Hello,

We fit out council chambers, courtrooms and company meeting rooms, and we need a desk microphone that stands on its own base, with a talk button. We expect to sell about 20,000 a year. It is a middle-priced product: it should feel solid, but it isn't studio equipment.

Speakers sit with their mouths 200 to 500 mm away, often elbow to elbow. The microphone should favour the person it points at over the neighbours. Knocks on the table and the click of its own button shouldn't spoil speech from 100 Hz up. People must be able to aim it with one hand, from level to at least 75 degrees upward and at least 75 degrees to either side, and it must stay where it is put.

One press opens the microphone and the next mutes it, without a thump. Both the speaker and the rest of the table must see at once that it is live.

It runs from the mixer's 48 V phantom supply, with no batteries, and may draw 10 mA at most. The cable to the mixer has a three-pin XLR connector to IEC 61076-2-103.

The base may take up 190 x 130 mm of desk. Pointed straight up, the whole may be 340 mm high, and it may weigh 1.3 kg. It must not tip on a lectern sloping 10 degrees, however it is aimed. Our crews pack the rooms away, so microphone and base must part by hand, yet hold together when somebody picks the whole thing up by the upright.

It will be used indoors, and roughly. Allow for 30 N at the tip in any direction with the base held, a 50 N snatch upward on the upright, and a 50 N thumb on the button.

The maker is a metal and plastics shop. It can pay for moulds and dies, but assembly is by hand, with screwdrivers, soldering irons, glue and small presses.

Regards

## Design

## What the rough handling means

The 30 N at the tip governs the metalwork. With the tip about 180 mm from the pivot it makes 5.4 N·m there, either against the end of a movement or as bending, which grows further down the upright. The 50 N snatch must pass through whatever joins microphone and base. Ordinary aiming matters as much: the joint must slip before the base tips.

## Hearing one person among several

A bare cardioid capsule is only 6 dB quieter to the side, which is little between elbow neighbours. I put the capsule at the rear of a slotted tube. Sound from ahead arrives in step; sound from the side enters along 101 mm of slots and partly cancels, fully at about 343 / 0.101 = 3.4 kHz. Below that the capsule's own cardioid pattern does the work, so it needs rear vents too.

A tube 40 mm longer would lower that frequency to 2.4 kHz, but would use up the whole 340 mm of height and load the pivot more. I keep the tip 181 mm from the pivot.

The tube is 25 mm aluminium with a 1.5 mm wall and 23 slots above and below. A cloth liner damps it and keeps dust out; mesh and foam at the front stop breath. The capsule sits in a silicone sleeve that seals its front from its back.

## A joint that holds without a knob

A clamp knob would need a second hand. Instead, a brass hub turns in a zinc drum between two nylon washers, squeezed by a wave spring at 60 N. With a friction coefficient of 0.22 and a mean radius of 6 mm, the slip torque is 2 x 0.22 x 60 x 6 = 158 N·mm. The barrel's own moment is about 60 N·mm, so it stays put. The spring is compressed by 2.4 mm, so 0.1 mm of error changes its force by only 2.5 N. The cover's screws can therefore be driven home, with nothing to adjust.

A hollow steel neck enters the drum through a slot, whose ends stop the tilt at 2 degrees below level and at 90 degrees. For the swivel, the neck turns in the stem on two greased O-rings. A lug on its foot meets a key in the plug shell 90 degrees each way, which also saves the lead from being wound up.

The neck's double-D spigot is pressed into the hub. The hole is 7 H7 and the spigot 7.04 h7, so the fit is 0.01 to 0.04 mm tight; both must be gauged. I estimate 140 N to pull it out at its loosest. With the barrel upright and pushed sideways, the spigot's root sees 30 x 187 / 25.9 = 217 MPa, against about 375 MPa yield for drawn free-cutting steel.

## Parting by hand

A fixed stem with a captive lead would be cheaper, but couldn't be packed flat. I end the stem in a three-pin XLR male shell and put a latching XLR socket in the base. One connector then gives contacts, alignment and a latch, whose tab stands behind the stem. The plug carries ground, capsule and lamp supply, so the microphone works only in this base.

## Keeping the table out of the sound

Soft feet alone can't help against the button, which clicks inside the base. So the socket sits on a 3 mm steel carrier, floating on four rubber grommets. Each has a web in shear: 2π x 1.5 x 0.35 / ln(12/8) = 8 N/mm. Under 0.3 kg, four give about 52 Hz, below the speech range. Within about 1.1 mm their rims meet the shell's ceiling or a washer, so a hard push doesn't tear the webs.

## Weight where it steadies

A cast zinc base would carry much of its metal high in the walls, and its whole visible face would need painting. I use a textured ABS shell with 2.5 mm walls over a steel weight of 90 x 110 x 6 mm, 0.46 kg, on a steel bottom plate.

The whole is about 1.1 kg and resists about 0.5 N·m sideways at the feet. Tilting an upright barrel by its tip takes 0.87 N at a height of 0.3 m, or 0.26 N·m; by its middle it takes 0.37 N·m. Without the weight the base would resist only 0.3 N·m, and tip when the barrel is held by its middle.

## Live or muted at a glance

A latching switch leaves the button 1.2 mm above its bezel when live and 3.2 mm when muted. A red lamp behind the button tells the speaker, and an orange ring round the barrel tells the table. The ring's six diodes run in series with the red lamp at about 4.5 mA; six in parallel at that current would take 27 mA, far over the limit. When muted, the switch shorts the audio behind the low-cut filter, where there is no direct voltage to thump.

A thumb's push goes through switch, board and two screws into the bezel, which bears on a ledge of the shell. The cement isn't loaded.

## Making 20,000 a year

- **Moulded:** shell, bezel, button and light ring, with draft on their outer walls. The shell needs one slide, for the output connector's seat. Grommets and capsule sleeve are pressed in rubber.
- **Die-cast:** pivot housing and cover in zinc; the housing is then bored and tapped.
- **Turned:** tube, vent sleeve, capsule housing, front cap and stem in aluminium, neck in steel, hub in brass. The slots have straight floors so that saws can cut them. The plug shell starts as an extrusion with its outer ribs and inner key already formed.
- **Stamped:** carrier, weight, bottom plate and stem plate. The control panel, liner, vent cloth and foam are die-cut.
- **Circuit boards:** two, in glass epoxy, with reflowed parts, which aren't in the model yet.
- **Bought:** capsule, connectors, switch, lamps, mesh, spring, washers, O-rings, feet, earth tag, cable, nuts and screws.

## Order of assembly

The front cap gets its mesh and foam, then is pressed into the lined tube. The capsule housing takes vent cloth, capsule and lamp board; tube, vent sleeve and light ring follow.

The stem slides over the neck and its O-rings. Washers, hub and spring go into the drum and the cover closes it. A mandrel through the collar lines up the hub while the neck is pressed in. The lead is threaded, the barrel seated with its slots upright and locked by a set screw, and the plug shell screwed on.

In the base, stem plate, bezel and panel go on first, then board, floating socket, output connector and the weighted bottom.

## Check against the brief

- **Footprint:** met, 169 x 112 mm including the connector's screw heads.
- **Height and mass:** met, 300 mm and about 1.1 kg.
- **Aim:** met, from 2 degrees below level to 90, and 90 to each side.
- **Stays put:** met for the tilt, by calculation. Slick washers may bring the slip torque down to 0.09 N·m, still about 1.5 times the barrel's moment. The O-rings' hold on the swivel is to be tested.
- **One-handed aiming:** to be tested; by calculation the base stays down. With the barrel turned to the side, upright and held by its middle, tilting takes 1.76 N at 0.21 m, or 0.37 N·m, of the 0.5 N·m that the base resists. Lifting it from 45 degrees, against its own weight too, takes 2.2 N on a lever of 0.21 m about the far feet, or 0.46 N·m. A 96 N spring would ask 0.58 N·m even of the upright barrel, and the base would need the other hand. The price of 60 N is a looser hold, with slick washers about 1.5 times the barrel's moment instead of 2.5. These sums take average washers, and grippy ones could still tip the base, so aim and hold are to be tested with the grippiest and the slickest. If the base tips, it needs more weight or must be made wider, as the feet already stand at its edges.
- **10 degree slope:** met. The barrel shifts the centre of mass about 6 mm, leaving 40 mm to the feet; even with that centre 60 mm up, it tips only beyond 30 degrees.
- **30 N at the tip:** to be tested. The slotted tube sees 31 MPa and the swivel's lug about 126 MPa, but the edges of the hub's flats see about 290 MPa, near the yield of hard brass. If they dent, the hub must be made of steel. The shell's ceiling round the mount's posts takes up to 30 x 0.253 = 7.6 N·m, and its stress is still to be worked out.
- **50 N snatch, and lifting the whole by the upright:** to be tested. The socket must be ordered with a barb that reaches 1.5 mm into the plug's 1.6 mm wall.
- **50 N thumb:** to be tested on the bought switch's stop.
- **Supply and connector:** about 7 mA estimated, to be measured; the output is a standard XLR.
- **Neighbours, speech from 200 to 500 mm, knocks and silent muting:** to be tested.
- **Parting by hand:** met, by pressing one tab.
- **Live signal:** two lamps and the button's height; the lamps' brightness in a lit room is to be tested.
- **Hand assembly:** met; screws, glue, solder and two metal press fits.
- **Cost:** not costed.

Two weak spots remain open. The core pins for the shell's rear screw bosses are long and slender; the moulder must confirm them, or they must be shortened, since the screws reach only 8 mm into the bosses, and the shell checked for sink marks above them. The lead has no bush or clamp at the pivot and relies on the stops to limit its bending; before release it must get a bush at the neck's mouth, or survive repeated tilting without one.

design.py (build123d, millimetres) builds the pieces and their assembly, and ends with product, the parts list, where each made piece names the folder of its shop programs. Its other words: bodies: what moves as one, the first standing still; joins: how the copies of a body hold; joints: a tree, each at 0 in the pose drawn; after: joints that move first; holds_by: the pair that keeps a setting, or hand, or load; flexible: thin and springy; stops: copies that meet at the end of a range; springs: their two ends; cables: drawn only; order: each copy with the way it comes from, and how far; show: about six seconds of the product at work; comes_out: pulls right out; in_place: wound, tied or threaded where it sits; yearly: how many are made in a year; spec: the ratings, loads, sizes and flows of such a product; aside: pushed off its place meanwhile; tolerances: datums, sizes and fits that matter, by piece. Part 1 of 2:

FILE: design.py
"""Desk microphone: a shotgun barrel on a friction pivot, plugged into a switched, phantom-powered base."""
from functools import cache
from math import cos, pi, radians, sin

from build123d import *
from build123d.topology import SkipClean


# Shell: the stem stands at x = y = 0
RIM, DECK, WALL, DRAFT = 3, 49, 2.5, 3
BASE_PLAN = dict(rear=60.5, rear_corner=(49.5, 50.5), side=(55.3, -22), front_corner=(55, -90.5), front=-106)
CORNER_R, EDGE_R, BLOCK_EDGE_R, INSIDE_R = 5, 1, 0.7, 0.5
DOME_TOP, DOME_R_ALONG, DOME_R_ACROSS = 47.5, 200, 240
BLOCK_FOOT, BLOCK_CORNER_R = 28, 7
BLOCK_PLAN = dict(rear=71, rear_corner=(29, 70), side=(31.5, 0), front_corner=(33.5, -72), front=-78.5)
CREASE, SLOPE = -30, 17.5
LABEL_T, LABEL_RECESS, LABEL_GAP = 0.5, 0.6, 0.2
PLATE_W, PLATE_L, PLATE_R, STEM_HOLE = 34, 41, 2, 25.5
BUTTON_DOWN = 28.5  # from the crease, down the slope
PANEL_PLAN = dict(rear=(29.8, 25.5), front_corner=(31.3, -13.5), front=-19.5, r=5.5)
WINDOW = 18  # under the bezel
FLOOR, FLOOR_T = 4, 1.5  # bottom plate
BOSSES = [(s * x, y) for x, y in ((33.5, 46.5), (30, -88)) for s in (-1, 1)]
BOSS_D, BOSS_PILOT, TIE_T, TIE_L = 7, 2.8, 1.1, 16
FEET = [(s * x, y) for x, y in ((41.5, 40), (45.5, -80)) for s in (-1, 1)]
WEIGHT, WEIGHT_Y, WEIGHT_SCREWS = (90, 110, 6), -25, [(0, -25), (0, 25)]
EARTH_SCREW, TAG_L, TAG_T = (28, 18), 10, 0.4  # grounds weight and bottom plate

# XLR faces to IEC 61076-2-103, on D-size flanges
XLR_SHELL, XLR_BORE, XLR_DEPTH, XLR_PIN = 19, 15.8, 17, 2.4
XLR_PINS = [(-4.05, 0), (4.05, 0), (0, -3.8)]  # pins 1, 2 and 3, looking at a male face
SOCKET_PINS = [(-x, y) for x, y in XLR_PINS]
XLR_FLANGE, XLR_CUTOUT, XLR_SCREWS = (26, 31, 2), 24, [(-9.5, 12), (9.5, -12)]
XLR_BODY_D, XLR_BODY_L, XLR_NOSE, LUG_L = 22, 20, 3, 5
KEY_W, KEY_TOP = 2, 6.8  # in the male shell, opposite the latch; its top from the axis
LATCH_HOLE, LATCH_UP, LATCH_T, LATCH_CATCH, LATCH_STROKE = 3.5, 7, 1.4, 1.5, 1.9  # the catch is the barb's square overlap with the shell's wall
TAB_W, TAB_T, TAB_Y, TAB_TOP = 5, 1, 13.5, 5  # the release tab stands behind the stem
OUTPUT_Z, OUTPUT_SUNK, OUTPUT_WALL = 22, 1.4, 2.1

# Shock mount: each grommet's rim floats on a web in shear, between the ceiling and a washer
POSTS = [(x, y) for x in (-15, 15) for y in (-23, 23)]
POST_D, POST_L, POST_PILOT = 6, 8.2, 2.3
GROMMET_HUB, GROMMET_RIM, GROMMET_HOLE, GROMMET_D = 8, 12, 14, 16.5
GROMMET_WEB, GROMMET_LIP, FLOAT, SNUBBER = 1.5, 1.5, 1.2, (3.2, 15, 1.25)
CARRIER = (51, 67, 3)
CEILING = DECK - WALL
CARRIER_Z = CEILING - FLOAT - GROMMET_LIP - CARRIER[2]

# Button and switch: heights from the slope's face, with the button latched down
BEZEL, BEZEL_TOP = 20, 2.5
BUTTON_W, BUTTON_MID, BUTTON_END, BUTTON_TOP, BUTTON_H = 16, 10, 7.5, 3.7, 6
LAMP, LAMP_Y, LAMP_LEADS = (7, 3), 6.8, [(-1.27, 0), (1.27, 0)]
BEZEL_POSTS, BEZEL_POST_D, BEZEL_PILOT = [(-6.6, 6.6), (6.6, -6.6)], 4.2, 1.6
GATE_LUG, GATE_NOTCH = (3, 1.2, 1), (3.6, 4)  # under the bezel's front edge, and its room in the shell's window
EARS, EAR_ROOM = (17.4, 5, 0.8), (18, 5.8, 1.6)  # keep the button under the bezel
RELEASE, OVERTRAVEL, SWITCH, PLUNGER_TIP = 2, 0.5, 8.5, (3, 2)
CRUSH_RIB, CRUSH = 0.6, 0.2  # four ribs grip the plunger
BOARD, BOARD_TOP = (50, 38, 1.6), -12
OUT_PADS = [(-14 - 3 * i, 16) for i in range(3)]
MIC_PADS = [(14 + 3 * i, 16) for i in range(3)]

# Plug shell and stem: heights above the deck
PLUG_END = CARRIER_Z + XLR_NOSE - XLR_DEPTH - DECK
GRIP_D, RIB_ROOT, GRIP_RIBS, BAND_D, SEAM_D, SEAM = 22.8, 22.1, 56, 22, 20.6, 28
BAND, GRIP_TOP = (4, 11), 24
INSERT_FACE, INSERT_TOP, SHELL_LUG = PLUG_END + XLR_DEPTH + 0.2, 3, (0, 5)
INSERT_SCREW, INSERT_THREAD = -2.6, 6
STEM_THREAD, STEM_PITCH, STEM_END = 18, 1, 20
STEM_D, STEM_TIP_D, CONE_FOOT, CONE_TOP, STEM_TOP = 22, 13, 44.5, 54, 56
PIVOT = 70

# Neck: it swivels in the stem on two O-rings. Its flange is shut in between stem and plug shell, and its lug stops on the shell's key
NECK_D, JOURNAL, JOURNAL_TOP = 7.5, 11, 57.3
NECK_END, NECK_SEAT, FLANGE_D, END_PLAY = 11, 18, 16.7, 0.15
STOP_D, STOP_CORE, STOP_FILLET = 15.5, 9, 2.2
SPIGOT_D, SPIGOT_FLATS, SPIGOT_L, SPIGOT_FIT = 7, 5.5, 6.5, 0.04
LEAD_D, LEAD_BORE, SLACK_BORE, SLACK_TOP = 2.4, 3.4, 6, 38
O_RINGS, O_CORD, O_GROOVE_D, O_GROOVE_W = [45, 50], 1.5, 8.4, 2
YAW, SWIVEL, TILT, TILT_RANGE = 9.5, 90, 33, (-2, 90)

# Pivot: x along the drum, z along the barrel
DRUM_D, DRUM_W, DRUM_DRAFT, COVER_T, COVER_CIRCLE = 24, 23, 0.2, 2.3, 18.8
COVER_SCREWS = [(COVER_CIRCLE / 2 * cos(radians(a)), COVER_CIRCLE / 2 * sin(radians(a))) for a in range(45, 360, 90)]
HEAD_SEAT_D, HEAD_SEAT = 3.6, 1.4
HUB_D, DRUM_BORE, DRUM_FLOOR, NECK_PLAY = 15, 15.1, 9.1, 0.3
HUB_SEAT, HUB_SEAT_D, HUB_SLOT, HUB_SLOT_END, HUB_SLOT_FLOOR = -6.2, 8, 6, 1.5, -0.3
NYLON_T, SPRING_H = 1, 2.8
COVER_SEAT = COVER_T - DRUM_W / 2
HUB_LEFT, HUB_RIGHT = COVER_SEAT + SPRING_H + NYLON_T, DRUM_FLOOR - NYLON_T
COVER_TAP, COVER_DRILL = 3.7, 4.3

# Barrel: places along it from the pivot
BARREL_D = 25
SLEEVE_BORE, TUBE_BORE, TUBE_SEAT, PRESS = 23, 22, 23, 0.07
COLLAR_BACK, COLLAR_FULL, RING, SLEEVE, TUBE, CAP, TIP = 3, 7, 31.5, 37, 55, 176, 181
VENTS = dict(first=46.6, pitch=2.6, count=3, width=1, floor=1.2)
SLOTS = dict(first=65.5, pitch=4.5, count=23, width=2, floor=7)
CAP_EDGE, CAP_FACE_D, CAP_WINDOW, SEAM_BREAK = 178.3, 18, 17, 0.3
MESH_PITCH, MESH_WIRE = 1.4, 0.5
CAP_SPIGOT, CAP_BORE, CAP_FLOOR, MESH_T, POP_T = 5, 19.4, 179.4, 1, 4
COLLAR_INSIDE, COLLAR_FLOOR, COLLAR_CORE, PASSAGE = 21, 17, 16.5, 10
COLLAR_BORE, COLLAR_RIB, LOCK_SCREW, LOCK_GROOVE_D, LOCK_GROOVE_W = 14, 5, 24.5, 12.6, 3.2
TUBE_THREAD, TUBE_PITCH, HOUSING_END, MOUNT_BORE, MOUNT_SEAT = 23.5, 0.5, 63.7, 20.5, 55.5
HOUSING_D, HOUSING_FACE, CHAMBER_D, CHAMBER_FLOOR, REAR_BORE, WIRE_HOLE = 22.75, 42.2, 16, 44.5, 6, 2.5
LAMP_SEAT, LAMP_SEAT_D, RING_GAP, RING_INSIDE, RING_FLOOR = 38.2, 15.6, 0.2, 21.6, 1.6
TAIL_HOLE_D, TAIL_HOLE, AIR_HOLE_D, AIR_HOLE = 3, 40.2, 6, VENTS["first"] + VENTS["pitch"]
CROSS_HOLES = [(TAIL_HOLE_D, TAIL_HOLE, 0), *[(AIR_HOLE_D, AIR_HOLE, angle) for angle in (30, 90, 150)]]
CAPSULE_D, CAPSULE_H, MOUNT_LIP, SQUEEZE = 14, 6.5, 1.5, 0.5
CLOTH_T, CLOTH_ANGLE = 0.5, 357
LINER = dict(inside=TUBE_BORE - 0.05 - 2 * CLOTH_T, start=63.9, end=170.3)
VENT_CLOTH = dict(inside=21.7, start=AIR_HOLE - 4, end=AIR_HOLE + 4)
LAMP_BOARD, LAMP_CIRCLE = (14.2, 22.4, 1), 9.15  # bore, outside and thickness; radius of its parts
LEAD_PADS, CAPSULE_PADS = ([(LAMP_CIRCLE * cos(radians(a)), LAMP_CIRCLE * sin(radians(a))) for a in angles]
                           for angles in ((-13, 0, 13), (173, 187)))
CAPSULE_PINS = [(-2, 0), (2, 0)]

UP = (Align.CENTER, Align.CENTER, Align.MIN)
DOWN = (Align.CENTER, Align.CENTER, Align.MAX)
ON_SLOPE = Pos(0, CREASE, DECK) * Rot(SLOPE, 0, 0) * Pos(0, -BUTTON_DOWN, 0)
ON_REAR = Pos(0, BASE_PLAN["rear"] - OUTPUT_SUNK, RIM) * Rot(DRAFT - 90, 0, 0) * Pos(0, RIM - OUTPUT_Z, 0) * Rot(0, 0, 90)
ON_DECK = Pos(0, 0, DECK)
ON_NECK = ON_DECK * Rot(0, 0, YAW)
ON_BARREL = ON_NECK * Pos(0, 0, PIVOT) * Rot(90 - TILT, 0, 0)
ON_SOCKET = Pos(0, 0, CARRIER_Z)
FLIP = Rot(180, 0, 0)

# Outlines of the turned pieces, as (diameter, z)
PLUG_OUTSIDE = [(XLR_SHELL - 1, PLUG_END), (XLR_SHELL, PLUG_END + 0.5), (XLR_SHELL, 0.7), (BAND_D - 0.2, 0.7), (GRIP_D + 0.4, 1.4)]
PLUG_BAND = [(GRIP_D + 0.4, BAND[0] - 1.4), (BAND_D - 0.4, BAND[0]), (BAND_D - 0.4, BAND[1]), (GRIP_D + 0.4, BAND[1] + 1.4)]
PLUG_TOP = [(GRIP_D + 0.4, GRIP_TOP - 0.6), (BAND_D, GRIP_TOP), (BAND_D, SEAM - 1.2), (SEAM_D, SEAM)]
GRIP = [(d / 2 * cos(a), d / 2 * sin(a)) for i in range(GRIP_RIBS) for d, part in ((RIB_ROOT, 0), (GRIP_D, 0.3), (GRIP_D, 0.7))
        for a in [radians(360 * (i + part) / GRIP_RIBS)]]
PLUG_THREAD = [(STEM_THREAD, SEAM), (STEM_THREAD, STEM_END - 0.4), (STEM_THREAD - STEM_PITCH, STEM_END - 0.4),
               (STEM_THREAD - STEM_PITCH, NECK_SEAT), (2 * KEY_TOP - 0.4, NECK_SEAT)]
PLUG_MOUTH = [(2 * KEY_TOP - 0.4, PLUG_END + 1.6), (XLR_BORE + 0.6, PLUG_END)]
STEM_SPIGOT = [(STEM_THREAD - 1.6, STEM_END), (STEM_THREAD, STEM_END + 0.8), (STEM_THREAD, SEAM - 2), (STEM_THREAD - 1.6, SEAM - 2), (STEM_THREAD - 1.6, SEAM)]
STEM_BODY = [(SEAM_D, SEAM), (STEM_D, SEAM + 0.7), (STEM_D, CONE_FOOT), (STEM_TIP_D, CONE_TOP), (STEM_TIP_D, STEM_TOP - 0.4), (STEM_TIP_D - 0.8, STEM_TOP)]
STEM_INSIDE = [(JOURNAL, STEM_TOP), (JOURNAL, STEM_END + 2), (JOURNAL + 1.4, STEM_END)]  # a lead-in for the O-rings
NECK_SHOULDER = PIVOT + HUB_SEAT
NECK_TOP = NECK_SHOULDER + SPIGOT_L
NECK_FOOT = [(STOP_D - 0.6, NECK_END), (STOP_D, NECK_END + 0.3), (STOP_D, NECK_SEAT), (FLANGE_D, NECK_SEAT)]
NECK_JOURNAL = [(FLANGE_D, STEM_END - END_PLAY), (JOURNAL - 0.06, STEM_END - END_PLAY), (JOURNAL - 0.06, JOURNAL_TOP - 0.3), (JOURNAL - 0.66, JOURNAL_TOP)]
NECK_HEAD = [(NECK_D, JOURNAL_TOP), (NECK_D, NECK_SHOULDER), (SPIGOT_D + SPIGOT_FIT, NECK_SHOULDER), (SPIGOT_D + SPIGOT_FIT, NECK_TOP - 1),
             (SPIGOT_FLATS - 0.3, NECK_TOP)]
NECK_INSIDE = [(LEAD_BORE + 0.8, NECK_TOP), (LEAD_BORE, NECK_TOP - 0.7), (LEAD_BORE, SLACK_TOP + 0.5), (SLACK_BORE, SLACK_TOP),
               (SLACK_BORE, NECK_END + 0.7), (SLACK_BORE + 0.8, NECK_END)]
HOUSING_REAR = [(COLLAR_BORE - 0.6, COLLAR_FLOOR), (COLLAR_BORE - 0.06, COLLAR_FLOOR + 0.5), (COLLAR_BORE - 0.06, LAMP_SEAT), (LAMP_SEAT_D, LAMP_SEAT),
                (LAMP_SEAT_D, HOUSING_FACE), (HOUSING_D, HOUSING_FACE), (HOUSING_D, TUBE + 0.3), (TUBE_THREAD, TUBE + 0.7)]
HOUSING_FRONT = [(TUBE_THREAD, HOUSING_END - 1.7), (TUBE_SEAT - 0.2, HOUSING_END - 1.3), (TUBE_SEAT - 0.2, HOUSING_END)]
HOUSING_INSIDE = [(MOUNT_BORE, HOUSING_END), (MOUNT_BORE, MOUNT_SEAT), (CHAMBER_D, MOUNT_SEAT), (CHAMBER_D, CHAMBER_FLOOR), (WIRE_HOLE, CHAMBER_FLOOR),
                  (WIRE_HOLE, HOUSING_FACE + 0.25), (REAR_BORE, HOUSING_FACE - 0.4), (REAR_BORE, COLLAR_FLOOR)]
HOUSING_GROOVES = [(LOCK_GROOVE_D, LOCK_SCREW - LOCK_GROOVE_W / 2, LOCK_SCREW + LOCK_GROOVE_W / 2), tuple(VENT_CLOTH.values())]
CAP_SHANK = [(TUBE_SEAT - 0.5, CAP - CAP_SPIGOT), (TUBE_SEAT + PRESS, CAP - CAP_SPIGOT + 1), (TUBE_SEAT + PRESS, CAP), (BARREL_D - 2 * SEAM_BREAK, CAP),
             (BARREL_D, CAP + SEAM_BREAK)]
CAP_HEAD = [(BARREL_D, CAP_EDGE), (CAP_FACE_D, TIP)]
CAP_INSIDE = [(CAP_WINDOW, TIP), (CAP_WINDOW, CAP_FLOOR), (CAP_BORE, CAP_FLOOR), (CAP_BORE, CAP - CAP_SPIGOT)]
TUBE_REAR = [(TUBE_BORE, HOUSING_END), (TUBE_SEAT, HOUSING_END), (TUBE_SEAT, HOUSING_END - 1), (TUBE_THREAD, HOUSING_END - 1), (TUBE_THREAD, TUBE)]
TUBE_FRONT = [(TUBE_SEAT, CAP), (TUBE_SEAT, CAP - CAP_SPIGOT - 0.5), (TUBE_BORE, CAP - CAP_SPIGOT - 0.5)]


def section(*points):
    """The half section of a round piece, from (diameter, z) points."""
    return Face(Wire.make_polygon([(d / 2, 0, z) for d, z in points]))


def facing(point, way):
    """A place whose z points the given way."""
    return Plane(point, z_dir=way).location


def radial(r, z, angle):
    """A place on a round face, looking outward."""
    return Rot(0, 0, angle) * facing((r, 0, z), (1, 0, 0))


ON_INSERT_SCREW = radial(XLR_SHELL / 2 - 0.2, INSERT_SCREW, 90)
ON_LATCH_HOLE = radial(XLR_SHELL / 2, PLUG_END + LATCH_UP, 90)
ON_LOCK_SCREW = radial(BARREL_D / 2, LOCK_SCREW, 0)


def groove(d, start, end):
    """The section of a groove round a shaft, from its floor outward."""
    return section((d, start), (d + 4, start), (d + 4, end), (d, end))


def tabbed_hole(d):
    """A hole round the stem, notched behind it for the latch's tab"""
    with BuildSketch() as hole:
        Circle(d / 2)
        RectangleRounded(TAB_W + 2, TAB_Y + TAB_T + 1, 1.5, align=(Align.CENTER, Align.MIN))
    return hole.face()


def keyed_bore(play=0):
    """The bore of a male XLR shell with its key; with play, what fits into it"""
    with BuildSketch() as bore:
        Circle(XLR_BORE / 2 - play)
        with Locations((0, play - KEY_TOP)):
            Rectangle(KEY_W + 2 * play, 2, align=(Align.CENTER, Align.MAX), mode=Mode.SUBTRACT)
    return bore.face()


def double_d():
    """The hub's hole: its flats set the neck's stop square to the barrel, and carry the torque"""
    with BuildSketch() as hole:
        Circle(SPIGOT_D / 2)
        Rectangle(SPIGOT_FLATS, 2 * SPIGOT_D, mode=Mode.INTERSECT)
    return hole.face()


def plan(rear, rear_corner, side, front_corner, front, r, inset=0):
    """An outline of four arcs with round corners, alike left and right."""
    left = lambda p: (-p[0], p[1])
    rear, front, side = rear - inset, front + inset, (side[0] - inset, side[1])
    rear_corner, front_corner = (rear_corner[0] - inset, rear_corner[1] - 0.7 * inset), (front_corner[0] - inset, front_corner[1] + 0.7 * inset)
    with BuildSketch() as outline:
        with BuildLine():
            ThreePointArc(rear_corner, (0, rear), left(rear_corner))
            ThreePointArc(left(rear_corner), left(side), left(front_corner))
            ThreePointArc(left(front_corner), (0, front), front_corner)
            ThreePointArc(front_corner, side, rear_corner)
        make_face()
        fillet(outline.vertices(), r)
    return outline.face()


def panel_outline(grow=0):
    (x0, y0), (x1, y1) = PANEL_PLAN["rear"], PANEL_PLAN["front_corner"]
    x0, y0, x1, y1 = x0 + grow, y0 + grow, x1 + grow, y1 - grow
    with BuildSketch() as outline:
        with BuildLine():
            Polyline((-x1, y1), (-x0, y0), (x0, y0), (x1, y1))
            ThreePointArc((x1, y1), (0, PANEL_PLAN["front"] - grow), (-x1, y1))
        make_face()
        fillet(outline.vertices().group_by(Axis.Y)[0], PANEL_PLAN["r"] + grow)
        fillet(outline.vertices().group_by(Axis.Y)[-1], 0.6 + grow)
    return outline.face()


def button_outline(grow=0):
    x, end, mid = BUTTON_W / 2 + grow, BUTTON_END / 2 + grow, BUTTON_MID / 2 + grow
    with BuildSketch() as outline:
        with BuildLine():
            for s in (-1, 1):
                ThreePointArc((s * x, s * end), (0, s * mid), (-s * x, s * end))
                Line((-s * x, s * end), (-s * x, -s * end))
        make_face()
        fillet(outline.vertices(), 0.6)
    return outline.face()


@cache
def hull(inset):
    """The base as a solid: a dome and a raised block, both cut to the plan. With an inset it is the room inside."""
    with BuildPart() as walls:
        with BuildSketch(Plane.XY.offset(RIM)):
            add(plan(**BASE_PLAN, r=CORNER_R, inset=inset))
        extrude(amount=DECK, taper=DRAFT)
    axle = Axis((0, 0, DOME_TOP - DOME_R_ALONG), (1, 0, 0))
    with BuildPart() as dome:
        with BuildSketch(Pos(axle.position) * Rot(30, 0, 0)):
            with Locations((0, DOME_R_ALONG - DOME_R_ACROSS)):
                Circle(DOME_R_ACROSS - inset)
            Rectangle(130, DOME_R_ACROSS, align=(Align.CENTER, Align.MIN), mode=Mode.INTERSECT)
        revolve(axis=axle, revolution_arc=120)
        add(walls.part, mode=Mode.INTERSECT)
        fillet(dome.faces().sort_by(Axis.Z)[-1].edges(), EDGE_R)
    with BuildPart() as base:
        with BuildSketch(Plane.XY.offset(BLOCK_FOOT - inset)):
            add(plan(**BLOCK_PLAN, r=BLOCK_CORNER_R - inset, inset=inset))
        extrude(amount=DECK - BLOCK_FOOT, taper=DRAFT)
        split(bisect_by=Plane(ON_SLOPE).offset(-inset), keep=Keep.BOTTOM)
        add(walls.part, mode=Mode.INTERSECT)
        deck, slope = base.faces().sort_by(lambda face: face.normal_at().Z)[:-3:-1]
        fillet([e for e in deck.edges() + slope.edges() if abs(e.center().Y - CREASE) > 1], INSIDE_R if inset else BLOCK_EDGE_R)
        add(dome.part)
    return base.part

@cache
def shell_hollow():
    """The inside of the shell: the room, less bosses, ties and posts, with a flat wall behind the output connector."""
    seat = FLOOR + FLOOR_T
    with BuildPart() as fittings:
        with BuildSketch(Plane.XY.offset(seat)):  # ties from the bosses to the wall
            with Locations([(x, y + TIE_L / 2 * y / abs(y)) for x, y in BOSSES]):
                Rectangle(TIE_T, TIE_L)
        extrude(amount=DECK, taper=-0.5)
        with Locations([(x, y, seat) for x, y in BOSSES]):
            Cone(BOSS_D / 2, BOSS_D / 2 + 0.5, DECK, align=UP)
            Cone(BOSS_PILOT / 2 + 0.05, BOSS_PILOT / 2 - 0.3, DECK, align=UP, mode=Mode.SUBTRACT)
        with Locations([(x, y, CEILING - POST_L) for x, y in POSTS]):
            Cone(POST_D / 2 - 0.1, POST_D / 2 + 0.02, POST_L + 1, align=UP)
    with BuildPart() as hollow:
        add(hull(WALL))
        split(bisect_by=Plane(ON_REAR).offset(-OUTPUT_WALL), keep=Keep.BOTTOM)
        add(fittings.part, mode=Mode.SUBTRACT)
        with Locations([(x, y, CEILING - POST_L - 1) for x, y in POSTS]):
            Cone(POST_PILOT / 2 + 0.03, POST_PILOT / 2 - 0.05, POST_L + 2, align=UP)
    return hollow.part

def top_openings():
    """Recesses for plate and panel, the stem's hole and the bezel's window."""
    with BuildPart() as openings:
        with BuildSketch(Plane.XY.offset(DECK - LABEL_RECESS)):
            RectangleRounded(PLATE_W + 2 * LABEL_GAP, PLATE_L + 2 * LABEL_GAP, PLATE_R + LABEL_GAP)
        extrude(amount=1)
        extrude(Pos(0, 0, CEILING - 0.5) * tabbed_hole(STEM_HOLE - 0.2), WALL + 0.5, taper=-DRAFT)
        extrude(ON_SLOPE * Pos(0, 0, -LABEL_RECESS) * panel_outline(LABEL_GAP), 2, dir=(0, 0, 1))
        with BuildSketch(ON_SLOPE * Pos(0, -0.4, -WALL - 0.3)):
            Rectangle(WINDOW, WINDOW + 0.6)
            with Locations((0, -WINDOW / 2 - 0.3)):
                Rectangle(*GATE_NOTCH)
        extrude(amount=3.5, dir=(0, 0, 1))
    return openings.part


def output_opening():
    """Flat seat and holes for the output connector, in the rear wall."""
    with BuildPart() as opening:
        with BuildSketch():
            RectangleRounded(XLR_FLANGE[0] + 1, XLR_FLANGE[1] + 1, 3)
        extrude(amount=30, taper=-DRAFT - 1)
        Cone(XLR_CUTOUT / 2 - 0.05, XLR_CUTOUT / 2 + 0.12, OUTPUT_WALL + 0.5, align=DOWN)
        with Locations(*XLR_SCREWS):
            Cone(1.58, 1.75, OUTPUT_WALL + 0.5, align=DOWN)
    return ON_REAR * opening.part


def make_shell():
    with BuildPart() as shell:
        add(hull(0))
        for cut in (shell_hollow(), top_openings(), output_opening()):
            add(cut, mode=Mode.SUBTRACT)
    return shell.part


def make_bottom_plate():
    with BuildPart() as plate:
        extrude(plan(**BASE_PLAN, r=CORNER_R, inset=WALL + 0.5), FLOOR_T, dir=(0, 0, 1))
        split(bisect_by=Plane.XZ.offset(OUTPUT_SUNK + OUTPUT_WALL + 0.5 - BASE_PLAN["rear"]))
        with Locations(*BOSSES):
            Hole(2)
        with Locations((0, WEIGHT_Y)), Locations(*WEIGHT_SCREWS):
            Hole(1.7)
    return plate.part


def make_weight():
    with BuildPart() as weight:
        with BuildSketch():
            RectangleRounded(*WEIGHT[:2], 5)
        extrude(amount=WEIGHT[2])
        with Locations(*WEIGHT_SCREWS, EARTH_SCREW):
            Hole(1.5)  # M3
    return weight.part


def make_stem_plate():
    with BuildPart() as plate:
        with BuildSketch():
            RectangleRounded(PLATE_W, PLATE_L, PLATE_R)
            add(tabbed_hole(STEM_HOLE), mode=Mode.SUBTRACT)
        extrude(amount=LABEL_T)
    return plate.part


def make_panel():
    with BuildPart() as panel:
        with BuildSketch():
            add(panel_outline())
            RectangleRounded(BEZEL + 0.3 + 2 * LABEL_GAP, BEZEL + 0.3 + 2 * LABEL_GAP, 1, mode=Mode.SUBTRACT)
        extrude(amount=LABEL_T)
    return panel.part


def bezel_aperture():
    with BuildSketch() as aperture:
        add(button_outline(0.25))
        with Locations((0, LAMP_Y - 0.5)):
            Rectangle(LAMP[0] + 0.3, LAMP[1] + 1.3)
    return aperture.face()


def make_bezel():
    seat = -LABEL_RECESS
    with BuildPart() as bezel:
        with BuildSketch(Plane.XY.offset(seat)):
            RectangleRounded(BEZEL + 0.3, BEZEL + 0.3, 0.8)
        extrude(amount=BEZEL_TOP - seat, taper=DRAFT)
        fillet(bezel.faces().sort_by(Axis.Z)[-1].edges(), 0.4)
        extrude(bezel_aperture(), 5, both=True, mode=Mode.SUBTRACT)
        with Locations((0, 0, seat)):
            Box(*EAR_ROOM, align=UP, mode=Mode.SUBTRACT)
        with Locations((0, (GATE_LUG[1] - BEZEL - 0.3) / 2, seat)):  # takes the gate below the panel, and keys the bezel
            Box(*GATE_LUG, align=DOWN)
        with Locations([(x, y, BOARD_TOP) for x, y in BEZEL_POSTS]):
            Cone(BEZEL_POST_D / 2 - 0.05, BEZEL_POST_D / 2 + 0.07, seat - BOARD_TOP, align=UP)
            Cone(BEZEL_PILOT / 2 + 0.04, BEZEL_PILOT / 2 - 0.06, seat - BOARD_TOP - 0.4, align=UP, mode=Mode.SUBTRACT)
    return bezel.part


def make_button():
    with BuildPart() as button:
        loft([button_outline(), Pos(0, 0, BUTTON_H) * button_outline(-0.1)])
        fillet(button.faces().sort_by(Axis.Z)[-1].edges(), 0.4)
        Box(*EARS, align=UP)
        loft([button_outline(-1.2), Pos(0, 0, BUTTON_H - 1.4) * button_outline(-1.3)], mode=Mode.SUBTRACT)
        with BuildSketch():  # socket for the plunger
            RectangleRounded(PLUNGER_TIP[0] + 2, PLUNGER_TIP[1] + 2, 0.5)
        extrude(amount=BUTTON_H - 1, taper=-1)
        Box(PLUNGER_TIP[0] + 0.1, PLUNGER_TIP[1] + 0.1, BUTTON_H - 1.4, align=UP, mode=Mode.SUBTRACT)
        with GridLocations(PLUNGER_TIP[0] / 2, PLUNGER_TIP[1] - CRUSH + CRUSH_RIB, 2, 2):
            Cylinder(CRUSH_RIB / 2, BUTTON_H - 1.4, align=UP)
    return button.part


def make_main_board():
    with BuildPart() as board:
        with BuildSketch():
            RectangleRounded(*BOARD[:2], 2)
            with Locations(*BEZEL_POSTS):
                Circle(1.2, mode=Mode.SUBTRACT)
            with Locations((0, LAMP_Y)), Locations(*LAMP_LEADS):
                Circle(0.4, mode=Mode.SUBTRACT)
        extrude(amount=BOARD[2])
    return board.part


def make_carrier():
    with BuildPart() as carrier:
        with BuildSketch():
            RectangleRounded(*CARRIER[:2], CARRIER[0] / 2 - POSTS[-1][0])
            add(tabbed_hole(XLR_CUTOUT), mode=Mode.SUBTRACT)
        extrude(amount=CARRIER[2])
        with Locations(*POSTS):
            Hole(GROMMET_HOLE / 2)
        with Locations(*XLR_SCREWS):
            Hole(1.5)  # M3
    return carrier.part


def make_grommet():  # 40 Shore A, about 8 N/mm along its post
    web, sheet = GROMMET_WEB / 2, CARRIER[2] / 2
    rim, hub = sheet + GROMMET_LIP, sheet + GROMMET_LIP + FLOAT
    half = [(POST_D, hub), (GROMMET_HUB, hub), (GROMMET_HUB, web), (GROMMET_RIM, web), (GROMMET_RIM, rim), (GROMMET_D, rim), (GROMMET_D, sheet), (GROMMET_HOLE, sheet)]
    with BuildPart() as grommet:
        revolve(section(*half, *[(d, -z) for d, z in half[::-1]]), Axis.Z)
    return grommet.part


def make_plug_shell():
    with BuildPart() as plug:
        with BuildSketch():
            Polygon(*GRIP, align=None)
            add(keyed_bore(), mode=Mode.SUBTRACT)
        extrude(amount=SEAM + 1, both=True)
        revolve(section(*PLUG_OUTSIDE, *PLUG_BAND, *PLUG_TOP, *PLUG_THREAD, *PLUG_MOUTH), Axis.Z, mode=Mode.INTERSECT)
        with Locations(ON_INSERT_SCREW):  # for an M2 screw
            CounterSinkHole(1.1, 2.24, 4, 90)
        with Locations(ON_LATCH_HOLE):
            Hole(LATCH_HOLE / 2, 4)
    return plug.part


def make_stem():
    with BuildPart() as stem:
        revolve(section(*STEM_SPIGOT, *STEM_BODY, *STEM_INSIDE), Axis.Z)
    return stem.part


def stop_cut():
    """What is milled off the neck's foot: the key's way through half a turn"""
    with BuildSketch() as cut:
        with Locations((0, KEY_W / 2)):
            Rectangle(2 * FLANGE_D, FLANGE_D, align=(Align.CENTER, Align.MAX))
        Circle(STOP_CORE / 2, mode=Mode.SUBTRACT)
        fillet([v for v in cut.vertices() if abs(v.X) < STOP_CORE and v.Y > KEY_W / 4], STOP_FILLET)
    return cut.face()


def make_neck():
    with BuildPart() as neck:
        revolve(section(*NECK_FOOT, *NECK_JOURNAL, *NECK_HEAD, *NECK_INSIDE), Axis.Z)
        for z in O_RINGS:
            revolve(groove(O_GROOVE_D, z - O_GROOVE_W / 2, z + O_GROOVE_W / 2), Axis.Z, mode=Mode.SUBTRACT)
        extrude(Pos(0, 0, NECK_END) * stop_cut(), NECK_SEAT - NECK_END, dir=(0, 0, 1), mode=Mode.SUBTRACT)
        with Locations((0, 0, NECK_SHOULDER)), GridLocations(SPIGOT_FLATS + SPIGOT_FIT + 2, 0, 2, 1):
            Box(2, NECK_D, SPIGOT_L, align=UP, mode=Mode.SUBTRACT)
    return neck.part


def make_hub():
    with BuildPart() as hub:
        with BuildSketch(Plane.YZ.offset(HUB_LEFT)):
            Circle(HUB_D / 2)
        extrude(amount=HUB_RIGHT - HUB_LEFT)
        chamfer(hub.edges().filter_by(GeomType.CIRCLE), 0.3)
        extrude(double_d(), HUB_D, both=True, mode=Mode.SUBTRACT)
        with Locations((0, 0, HUB_SEAT)):  # spot face for the neck's shoulder
            Cylinder(HUB_SEAT_D / 2, 2, align=DOWN, mode=Mode.SUBTRACT)
        with BuildSketch(Plane.XY.offset(HUB_SLOT_FLOOR)):  # open to the lead at every tilt
            SlotCenterPoint((0, -HUB_D / 2), (0, HUB_SLOT_END), HUB_SLOT)
        extrude(amount=HUB_D, mode=Mode.SUBTRACT)
    return hub.part


def neck_slot():
    """The room that the neck sweeps in the drum; its ends are the stops of the tilt."""
    low, high = TILT_RANGE
    with BuildPart() as slot:
        with BuildSketch(Plane.XZ):
            Rectangle(NECK_D + NECK_PLAY, 200)
        extrude(amount=60, taper=-2.3)
        for side in (-1, 1):
            end = Rot(side * (high - low) / 2, 0, 0) * Pos(0, 0, -side * NECK_D / 2)
            split(bisect_by=Plane(end), keep=Keep.TOP if side > 0 else Keep.BOTTOM)
    return Rot((low + high) / 2, 0, 0) * slot.part


def drum(grow=0):
    """The drum about x, drafted both ways from its middle."""
    half_width, end = DRUM_W / 2, DRUM_D - 2 * DRUM_DRAFT + grow
    with BuildPart() as body:
        revolve(section((0, -half_width), (end, -half_width), (DRUM_D + grow, 0), (end, half_width), (0, half_width)), Axis.Z)
    return Rot(0, 90, 0) * body.part


def collar_core():
    """Lightens the collar between three ribs that take the barrel, and lets the lead into the drum"""
    with BuildPart() as core:
        Cone(COLLAR_CORE / 2 - 0.7, COLLAR_CORE / 2 + 0.2, COLLAR_FLOOR + 1, align=UP)
        with Locations((0, 0, COLLAR_FLOOR)):
            Cone(COLLAR_INSIDE / 2 - 0.4, COLLAR_INSIDE / 2, RING - COLLAR_FLOOR, align=UP)
        with BuildSketch(Plane.XY.offset(RING)):
            with PolarLocations(COLLAR_BORE / 2 - 0.35, 3):
                RectangleRounded(COLLAR_BORE, COLLAR_RIB, 0.5, align=(Align.MIN, Align.CENTER))
        extrude(amount=-RING, taper=-1.5, mode=Mode.SUBTRACT)
        add(drum(-2.4), mode=Mode.SUBTRACT)
        Cone(PASSAGE / 2 - 0.3, PASSAGE / 2 + 0.3, COLLAR_FLOOR, align=UP)
    return core.part


def pivot_body(seat):
    """Drum and collar before they are hollowed; the cover's seat lies at x = seat."""
    with BuildPart() as body:
        revolve(section((0, COLLAR_BACK), (BARREL_D - 5, COLLAR_BACK), (BARREL_D, COLLAR_FULL), (BARREL_D, RING), (0, RING)), Axis.Z)
        add(drum())
        for x, side in ((seat, -1), (DRUM_W / 2, 1)):
            with Locations(facing((x, 0, 0), (side, 0, 0))):
                Cone(DRUM_D / 2 + 0.1, DRUM_D / 2 + 0.3, 5, align=UP, mode=Mode.SUBTRACT)
    return body.part


def make_pivot_housing():
    with BuildPart() as housing:
        add(pivot_body(COVER_SEAT))
        add([neck_slot(), collar_core()], mode=Mode.SUBTRACT)
        with Locations(facing((DRUM_FLOOR, 0, 0), (-1, 0, 0))):
            Cylinder(DRUM_BORE / 2, DRUM_W, align=UP, mode=Mode.SUBTRACT)
        with Locations((0, 0, COLLAR_FLOOR)):
            Cylinder(COLLAR_BORE / 2, RING, align=UP, mode=Mode.SUBTRACT)
        with Locations([facing((COVER_SEAT, y, z), (-1, 0, 0)) for y, z in COVER_SCREWS]):
            Cylinder(0.8, COVER_TAP, align=DOWN, mode=Mode.SUBTRACT)  # M1.6
            Cylinder(0.625, COVER_DRILL, align=DOWN, mode=Mode.SUBTRACT)
        with Locations(ON_LOCK_SCREW):  # M3
            Hole(1.5, BARREL_D / 2)
    return housing.part


def make_cover():
    with BuildPart() as cover:
        Cone(DRUM_D / 2 - 0.05, DRUM_D / 2 - 0.15, COVER_T, align=UP)
        fillet(cover.faces().sort_by(Axis.Z)[-1].edges(), 0.3)
        with Locations([(x, y, COVER_T) for x, y in COVER_SCREWS]):
            Cone(HEAD_SEAT_D / 2 - 0.1, HEAD_SEAT_D / 2, HEAD_SEAT, align=DOWN, mode=Mode.SUBTRACT)
            Cone(0.9, 1, COVER_T, align=DOWN, mode=Mode.SUBTRACT)
    return cover.part


def make_light_ring():
    """The diodes stand in its hollow and shine into the sloping floor"""
    back = RING + RING_GAP
    with BuildPart() as ring:
        revolve(section((COLLAR_BORE + 0.2, back), (BARREL_D + 0.1, back), (BARREL_D - 0.1, SLEEVE), (RING_INSIDE, SLEEVE),
                        (RING_INSIDE - 0.1, SLEEVE - 1.5), (COLLAR_BORE + 0.1, back + RING_FLOOR)), Axis.Z)
    return ring.part


def slotted(bore, rear_end, front_end, first, pitch, count, width, floor):
    """A length of tube with a row of saw cuts above and one below; each rib has faces of its own."""
    cuts = [first + i * pitch for i in range(count)]
    flanks = [z + s * width / 2 for z in cuts for s in (-1, 1)]
    with SkipClean(), BuildPart() as tube:
        revolve(section(*rear_end, *[(BARREL_D, z) for z in flanks], *front_end, *[(bore, z) for z in flanks[::-1]]), Axis.Z, clean=False)
        with BuildSketch(Plane.YZ):
            with Locations([(s * (floor + BARREL_D / 2), z) for z in cuts for s in (-1, 1)]):
                Rectangle(BARREL_D, width)
        extrude(amount=BARREL_D, both=True, clean=False, mode=Mode.SUBTRACT)
    return tube.part


def make_vent_sleeve():
    return slotted(SLEEVE_BORE, [(SLEEVE_BORE, SLEEVE), (BARREL_D, SLEEVE)],
                   [(BARREL_D, TUBE - SEAM_BREAK), (BARREL_D - 2 * SEAM_BREAK, TUBE), (SLEEVE_BORE, TUBE)], **VENTS)


def make_tube():
    return slotted(TUBE_BORE, [*TUBE_REAR, (BARREL_D, TUBE)], [(BARREL_D, CAP), *TUBE_FRONT], **SLOTS)


def make_capsule_housing():
    with BuildPart() as housing:
        revolve(section(*HOUSING_REAR, *HOUSING_FRONT, *HOUSING_INSIDE), Axis.Z)
        revolve([groove(*sizes) for sizes in HOUSING_GROOVES], Axis.Z, mode=Mode.SUBTRACT)
        for d, z, angle in CROSS_HOLES:
            with Locations(radial(0, z, angle)):
                Hole(d / 2)
    return housing.part

def make_capsule_mount():
    outside, inside, top = MOUNT_BORE + SQUEEZE, CAPSULE_D - SQUEEZE, MOUNT_LIP + CAPSULE_H
    with BuildPart() as mount:
        revolve(section((outside - 1, 0), (outside, 0.8), (outside, top), (inside, top), (inside, MOUNT_LIP), (CAPSULE_D - 2.5, MOUNT_LIP), (CAPSULE_D - 2.5, 0)), Axis.Z)
    return mount.part


def make_lamp_board():
    return make_washer(*LAMP_BOARD)


def make_cloth(inside, start, end):  # the liner, and the band that damps the rear vents
    with BuildPart() as cloth:
        revolve(section((inside, start), (inside + 2 * CLOTH_T, start), (inside + 2 * CLOTH_T, end), (inside, end)), Axis.Z, CLOTH_ANGLE)
    return cloth.part

def make_pop_filter():
    with BuildPart() as disc:
        Cylinder(CAP_BORE / 2 + 0.3, POP_T, align=DOWN)
    return disc.part


def make_front_cap():
    with BuildPart() as cap:
        revolve(section(*CAP_SHANK, *CAP_HEAD, *CAP_INSIDE), Axis.Z)
    return cap.part


# Bought parts


def make_mesh():
    rim = (CAP_WINDOW + CAP_BORE) / 4
    with BuildPart() as mesh:
        add(make_washer(CAP_WINDOW + 0.2, CAP_BORE - 0.4, MESH_T))
        for turn, z in (((0, 90, 0), 0.7), ((90, 0, 0), 0.3)):
            for u in (MESH_PITCH * (i - 5.5) for i in range(12)):
                with Locations((0, u, z) if turn[1] else (u, 0, z)):
                    Cylinder(MESH_WIRE / 2, 2 * (rim ** 2 - u ** 2) ** 0.5, rotation=turn)
    return mesh.part


def make_capsule():
    with BuildPart() as capsule:
        Cylinder(CAPSULE_D / 2, CAPSULE_H, align=UP)
        with Locations(*CAPSULE_PINS):
            Cylinder(0.6, 1, align=DOWN)
    return capsule.part


def xlr_flange():
    with BuildPart() as flange:
        with BuildSketch():
            RectangleRounded(*XLR_FLANGE[:2], 3.2)
            with Locations(*XLR_SCREWS):
                Circle(1.6, mode=Mode.SUBTRACT)
        extrude(amount=XLR_FLANGE[2])
    return flange.part


def make_socket():
    floor = XLR_NOSE - XLR_DEPTH
    with BuildPart() as socket:
        add(Pos(0, 0, -XLR_FLANGE[2]) * xlr_flange())
        Cylinder(XLR_BODY_D / 2, XLR_BODY_L, align=DOWN)
        Cylinder(XLR_CUTOUT / 2 - 0.2, XLR_NOSE, align=UP)
        with BuildSketch(Plane.XY.offset(floor)):
            Circle(XLR_SHELL / 2 + 0.05)
            add(keyed_bore(0.1), mode=Mode.SUBTRACT)
        extrude(amount=XLR_DEPTH, mode=Mode.SUBTRACT)
        add([Pos(0, -y, 0) * make_latch(0.1) for y in (0, LATCH_STROKE / 2, LATCH_STROKE)], mode=Mode.SUBTRACT)
        with Locations([(x, y, XLR_NOSE) for x, y in XLR_PINS]):
            Cylinder(XLR_PIN / 2, XLR_DEPTH - 2, align=DOWN, mode=Mode.SUBTRACT)
        with Locations([(x, y, -XLR_BODY_L) for x, y in XLR_PINS]):
            Cylinder(1, LUG_L, align=DOWN)
    return socket.part


def make_latch(play=0):
    """The socket's sprung latch: a ramped barb in the plug's hole, and the tab that pushes it in."""
    floor, top = XLR_NOSE - XLR_DEPTH, DECK + TAB_TOP - CARRIER_Z
    y, tip, z = XLR_BORE / 2 - 0.3, XLR_BORE / 2 + LATCH_CATCH, floor + LATCH_UP
    barb = [(y, z - 1.3), (tip, z - 1.3), (tip, z - 0.9), (y, z + 1.7), (y - LATCH_T, z + 1.7)]
    with BuildPart() as latch:
        with BuildSketch(Plane.YZ):
            Polygon(*barb, (y - LATCH_T, floor - 3), (TAB_Y + TAB_T, floor - 3), (TAB_Y + TAB_T, top), (TAB_Y, top), (TAB_Y, floor - 1), (y, floor - 1), align=None)
        extrude(amount=1 + play, both=True)
        with Locations((0, TAB_Y + TAB_T / 2, top)):
            Box(TAB_W, TAB_T, TAB_TOP, align=DOWN)
    return latch.part


def make_output():
    floor = XLR_FLANGE[2] - XLR_DEPTH
    with BuildPart() as output:
        add(xlr_flange())
        Cylinder(XLR_BODY_D / 2, XLR_BODY_L, align=DOWN)
        with Locations((0, 0, floor)):
            Cylinder(XLR_BORE / 2, XLR_DEPTH, align=UP, mode=Mode.SUBTRACT)
        with Locations([(x, y, -XLR_BODY_L - LUG_L) for x, y in XLR_PINS]):
            Cylinder(XLR_PIN / 2, XLR_BODY_L + LUG_L - 1, align=UP)
    return output.part


def make_plug_insert():
    with BuildPart() as insert:
        extrude(Pos(0, 0, INSERT_FACE) * keyed_bore(0.1), INSERT_TOP - INSERT_FACE, dir=(0, 0, 1))
        with Locations([(x, y, PLUG_END + 3) for x, y in XLR_PINS]):
            Cylinder(XLR_PIN / 2, INSERT_TOP + LUG_L - PLUG_END - 3, align=UP)
        with Locations(radial(XLR_BORE / 2, INSERT_SCREW, 90)):
            Cylinder(1, INSERT_THREAD, align=DOWN, mode=Mode.SUBTRACT)  # M2
        with Locations((*SHELL_LUG, INSERT_TOP)):
            Cylinder(0.8, LUG_L, align=UP)
    return insert.part


def make_switch():
    with BuildPart() as switch:
        Box(SWITCH, SWITCH, SWITCH, align=UP)
        with Locations((0, 0, 2)):
            Box(6.1, 6.1, 3 + RELEASE + OVERTRAVEL, align=UP, mode=Mode.SUBTRACT)
            Box(4.5, 3.5, SWITCH, align=UP, mode=Mode.SUBTRACT)
    return switch.part


def make_plunger():
    shoulder = BUTTON_TOP - BUTTON_H - BOARD_TOP
    with BuildPart() as plunger:
        with Locations((0, 0, 2 + OVERTRAVEL)):
            Box(6, 6, 3, align=UP)
            Box(4.4, 3.4, shoulder - 2 - OVERTRAVEL, align=UP)
        with Locations((0, 0, shoulder)):
            Box(*PLUNGER_TIP, 2.6, align=UP)
    return plunger.part


def make_indicator():
    top = BEZEL_TOP + 0.1 - BOARD_TOP
    with BuildPart() as lamp:
        with Locations((0, 0, top)):
            Box(*LAMP, 7, align=DOWN)
        with Locations([(x, y, -BOARD[2] - 1) for x, y in LAMP_LEADS]):
            Cylinder(0.3, top, align=UP)
    return lamp.part


def make_washer(bore, d, t):
    with BuildPart() as washer:
        Cylinder(d / 2, t, align=UP)
        Hole(bore / 2)
    return washer.part


def make_pan_screw(d, length, head_d, head_h):
    with BuildPart() as screw:
        revolve(section((0, -length), (d, -length), (d, 0), (head_d, 0), (head_d, 0.45 * head_h), (0.6 * head_d, head_h), (0, head_h)), Axis.Z)
        with Locations((0, 0, head_h)), PolarLocations(0, 2, angular_range=180):
            Box(0.55 * head_d, 0.13 * head_d, 0.6 * head_h, align=DOWN, mode=Mode.SUBTRACT)
    return screw.part


def make_countersunk_screw(length):
    with BuildPart() as screw:
        revolve(section((0, -length), (1.6, -length), (2, 0.2 - length), (2, -1.24), (4.48, 0), (0, 0)), Axis.Z)
    return screw.part


def make_set_screw(length):
    with BuildPart() as screw:
        revolve(section((0, -length), (2.3, -length), (3, 0.35 - length), (3, 0), (0, 0)), Axis.Z)
        with BuildSketch():
            RegularPolygon(0.75, 6, major_radius=False)
        extrude(amount=-1.5, mode=Mode.SUBTRACT)
    return screw.part


def make_lock_nut():
    with BuildPart() as nut:
        with BuildSketch():
            RegularPolygon(5.5 / 2, 6, major_radius=False)
        extrude(amount=2.4)
        Cone(2.7, 2.2, 4, align=UP)
        Hole(1.5)
    return nut.part


def make_earth_tag():
    with BuildPart() as tag:
        with BuildSketch():
            Circle(3)
            Rectangle(3, TAG_L, align=(Align.CENTER, Align.MIN))
            Circle(1.6, mode=Mode.SUBTRACT)
        extrude(amount=TAG_T)
    return tag.part


def make_foot():
    with BuildPart() as foot:
        Cone(5, 6, FLOOR, align=DOWN)
    return foot.part


def make_wave_spring(height):
    """Three turns of strip with seven half waves each, crest on crest."""
    strip, pitch = 0.3, (height + 0.05) / 3
    crests = [n // 7 * pitch + n % 2 * (pitch - strip - 0.05) for n in range(21)]
    path = [(2 * pi * (n + s) / 7, a + (b - a) * sin(pi * s / 2) ** 2) for n, (a, b) in enumerate(zip(crests, crests[1:])) for s in (0, 0.25, 0.5, 0.75)]
    edges = [Spline([(d / 2 * cos(a), d / 2 * sin(a), z) for a, z in path]) for d in (11.6, 14.5)]
    with BuildPart() as spring:
        extrude(Face.make_surface_from_curves(*edges), strip, dir=(0, 0, 1))
    return spring.part


def make_o_ring():
    with BuildPart() as ring:
        Torus((O_GROOVE_D + O_CORD) / 2, O_CORD / 2)
    return ring.part


def on_drum(x, y=0, z=0):
    """A place on the drum's axis, looking toward the cover."""
    return ON_BARREL * Pos(x, y, z) * Rot(0, -90, 0)


ON_BOARD = ON_SLOPE * Pos(0, 0, BOARD_TOP - BOARD[2])
ON_LAMP_BOARD = ON_BARREL * Pos(0, 0, LAMP_SEAT) * FLIP
ON_EARTH = Pos(0, WEIGHT_Y, FLOOR + FLOOR_T + WEIGHT[2]) * Pos(EARTH_SCREW)
ON_CAPSULE = ON_BARREL * Pos(0, 0, MOUNT_SEAT + MOUNT_LIP)

if __name__ == "__main__":
    assembly = Compound(children=[
        Pos() * make_shell(),  # Shell-1
        Pos(0, 0, DECK - LABEL_RECESS) * make_stem_plate(),  # Stem plate-1
        ON_SLOPE * Pos(0, 0, -LABEL_RECESS) * make_panel(),  # Panel-1
        ON_SLOPE * make_bezel(),  # Bezel-1
        ON_SLOPE * Pos(0, 0, BUTTON_TOP - BUTTON_H) * make_button(),  # Button-1
        ON_BOARD * make_main_board(),  # Main board-1
        ON_SLOPE * Pos(0, 0, BOARD_TOP) * make_switch(),  # Switch-1
        ON_SLOPE * Pos(0, 0, BOARD_TOP) * make_plunger(),  # Switch plunger-1
        ON_SLOPE * Pos(0, LAMP_Y, BOARD_TOP) * make_indicator(),  # Indicator LED-1
        *[ON_BOARD * Pos(p) * FLIP * make_pan_screw(2, 8, 3.8, 1.66) for p in BEZEL_POSTS],  # Board screw
        ON_SOCKET * make_carrier(),  # Carrier-1
        ON_SOCKET * make_socket(),  # XLR socket-1
        ON_SOCKET * make_latch(),  # Socket latch-1
        *[ON_SOCKET * Pos(x, y, -XLR_FLANGE[2]) * FLIP * make_pan_screw(3, 6, 5.6, 2.4) for x, y in XLR_SCREWS],  # Socket screw
        *[ON_SOCKET * Pos(x, y, CARRIER[2] / 2) * make_grommet() for x, y in POSTS],  # Grommet
        *[Pos(x, y, CEILING - POST_L) * FLIP * make_washer(*SNUBBER) for x, y in POSTS],  # Grommet washer
        *[Pos(x, y, CEILING - POST_L - SNUBBER[2]) * FLIP * make_pan_screw(2.9, 9.5, 5.5, 2.4) for x, y in POSTS],  # Grommet screw
        ON_REAR * make_output(),  # XLR output-1
        *[ON_REAR * Pos(x, y, XLR_FLANGE[2]) * make_pan_screw(3, 10, 5.6, 2.4) for x, y in XLR_SCREWS],  # Output screw
        *[ON_REAR * Pos(x, y, -OUTPUT_WALL) * FLIP * make_washer(3.2, 7, 0.5) for x, y in XLR_SCREWS],  # Output washer
        *[ON_REAR * Pos(x, y, -OUTPUT_WALL - 0.5) * FLIP * make_lock_nut() for x, y in XLR_SCREWS],  # Output nut
        Pos(0, 0, FLOOR) * make_bottom_plate(),  # Bottom plate-1
        Pos(0, WEIGHT_Y, FLOOR + FLOOR_T) * make_weight(),  # Weight-1
        *[Pos(x, WEIGHT_Y + y, FLOOR) * FLIP * make_pan_screw(3, 6, 5.6, 2.4) for x, y in WEIGHT_SCREWS],  # Weight screw
        ON_EARTH * make_earth_tag(),  # Earth tag-1
        ON_EARTH * Pos(0, 0, TAG_T) * make_pan_screw(3, 5, 5.6, 2.4),  # Earth screw-1
        *[Pos(x, y, FLOOR) * FLIP * make_pan_screw(3.5, 9.5, 6.6, 2.9) for x, y in BOSSES],  # Bottom screw
        *[Pos(x, y, FLOOR) * make_foot() for x, y in FEET],  # Foot
        ON_DECK * make_plug_shell(),  # Plug shell-1
        ON_DECK * make_plug_insert(),  # Plug insert-1
        ON_DECK * ON_INSERT_SCREW * make_countersunk_screw(6),  # Insert screw-1
        ON_DECK * make_stem(),  # Stem-1
        ON_NECK * make_neck(),  # Neck-1
        *[ON_NECK * Pos(0, 0, z) * make_o_ring() for z in O_RINGS],  # O-ring
        ON_NECK * Pos(0, 0, PIVOT) * make_hub(),  # Hub-1
        ON_BARREL * make_pivot_housing(),  # Pivot housing-1
        *[on_drum(x) * make_washer(8.4, HUB_D, NYLON_T) for x in (DRUM_FLOOR, HUB_LEFT)],  # Friction washer
        on_drum(HUB_LEFT - NYLON_T + 0.2) * make_wave_spring(SPRING_H + 0.2),  # Wave washer-1
        on_drum(COVER_SEAT) * make_cover(),  # Cover-1
        *[on_drum(HEAD_SEAT - DRUM_W / 2, y, z) * make_pan_screw(1.6, 4, 3.2, 1.3) for y, z in COVER_SCREWS],  # Cover screw
        ON_BARREL * radial(LOCK_GROOVE_D / 2 + 6, LOCK_SCREW, 0) * make_set_screw(6),  # Lock screw-1
        ON_BARREL * make_light_ring(),  # Light ring-1
        ON_BARREL * make_vent_sleeve(),  # Vent sleeve-1
        ON_BARREL * make_capsule_housing(),  # Capsule housing-1
        ON_BARREL * make_cloth(**VENT_CLOTH),  # Vent cloth-1
        ON_LAMP_BOARD * make_lamp_board(),  # Lamp board-1
        ON_BARREL * Pos(0, 0, MOUNT_SEAT) * make_capsule_mount(),  # Capsule mount-1
        ON_CAPSULE * make_capsule(),  # Capsule-1
        ON_BARREL * make_tube(),  # Tube-1
        ON_BARREL * make_cloth(**LINER),  # Liner-1
        ON_BARREL * make_front_cap(),  # Front cap-1
        ON_BARREL * Pos(0, 0, CAP_FLOOR - MESH_T) * make_mesh(),  # Mesh-1
        ON_BARREL * Pos(0, 0, CAP_FLOOR - MESH_T) * make_pop_filter(),  # Pop filter-1
    ])


def point(place, *p):
    return list((place * Pos(*p)).position)


def way(place, *v):
    return list((place * Pos(*v)).position - place.position)


def made(name, material, finish, **more):
    return {name: {"folder": name.lower().replace(" ", "_"), "material": material, "finish": finish, **more}}


def thread(male, d, pitch, start, end):
    return [{"male": male, "d": d, "pitch": pitch, "from": [0, 0, start], "to": [0, 0, end]}]


def copies(name, count):
    return [f"{name}-{i + 1}" for i in range(count)]


def put(names, direction, travel):
    return {"put": [names] if isinstance(names, str) else names, "from": direction, "travel": travel}


def wire(*through, d=0.9):
    return {"d": d, "finish": "black rubber", "through": [[body, point(place, *p), way(place, *v)] for body, place, p, v in through]}


def screened(starts, route, ends):
    """A jacketed cable along the route, and its screen and two cores from terminal to terminal."""
    return [wire(*route, d=LEAD_D), *[wire(start, *route, end) for start, end in zip(starts, ends)]]


ABOVE, BELOW, BEHIND = [0, 0, 1], [0, 0, -1], [0, 1, 0]
AHEAD, BACK = way(ON_BARREL, 0, 0, 1), way(ON_BARREL, 0, 0, -1)
LEFT, RIGHT = way(ON_BARREL, -1, 0, 0), way(ON_BARREL, 1, 0, 0)
OUT_OF_SLOPE, UNDER_SLOPE = way(ON_SLOPE, 0, 0, 1), way(ON_SLOPE, 0, 0, -1)
OUT_OF_REAR, INSIDE_REAR = way(ON_REAR, 0, 0, 1), way(ON_REAR, 0, 0, -1)
ALUMINIUM, ANODISED, GREY = "aluminium 6061-T6", "#3c4244 anodised", "#3c4244 paint"
SWITCH_NAME = "latching push switch 8.5 x 8.5, DPDT, 50 V 0.1 A"
SOCKET_NAME = "XLR 3-pin female chassis socket, metal D housing, with latch and release tab"
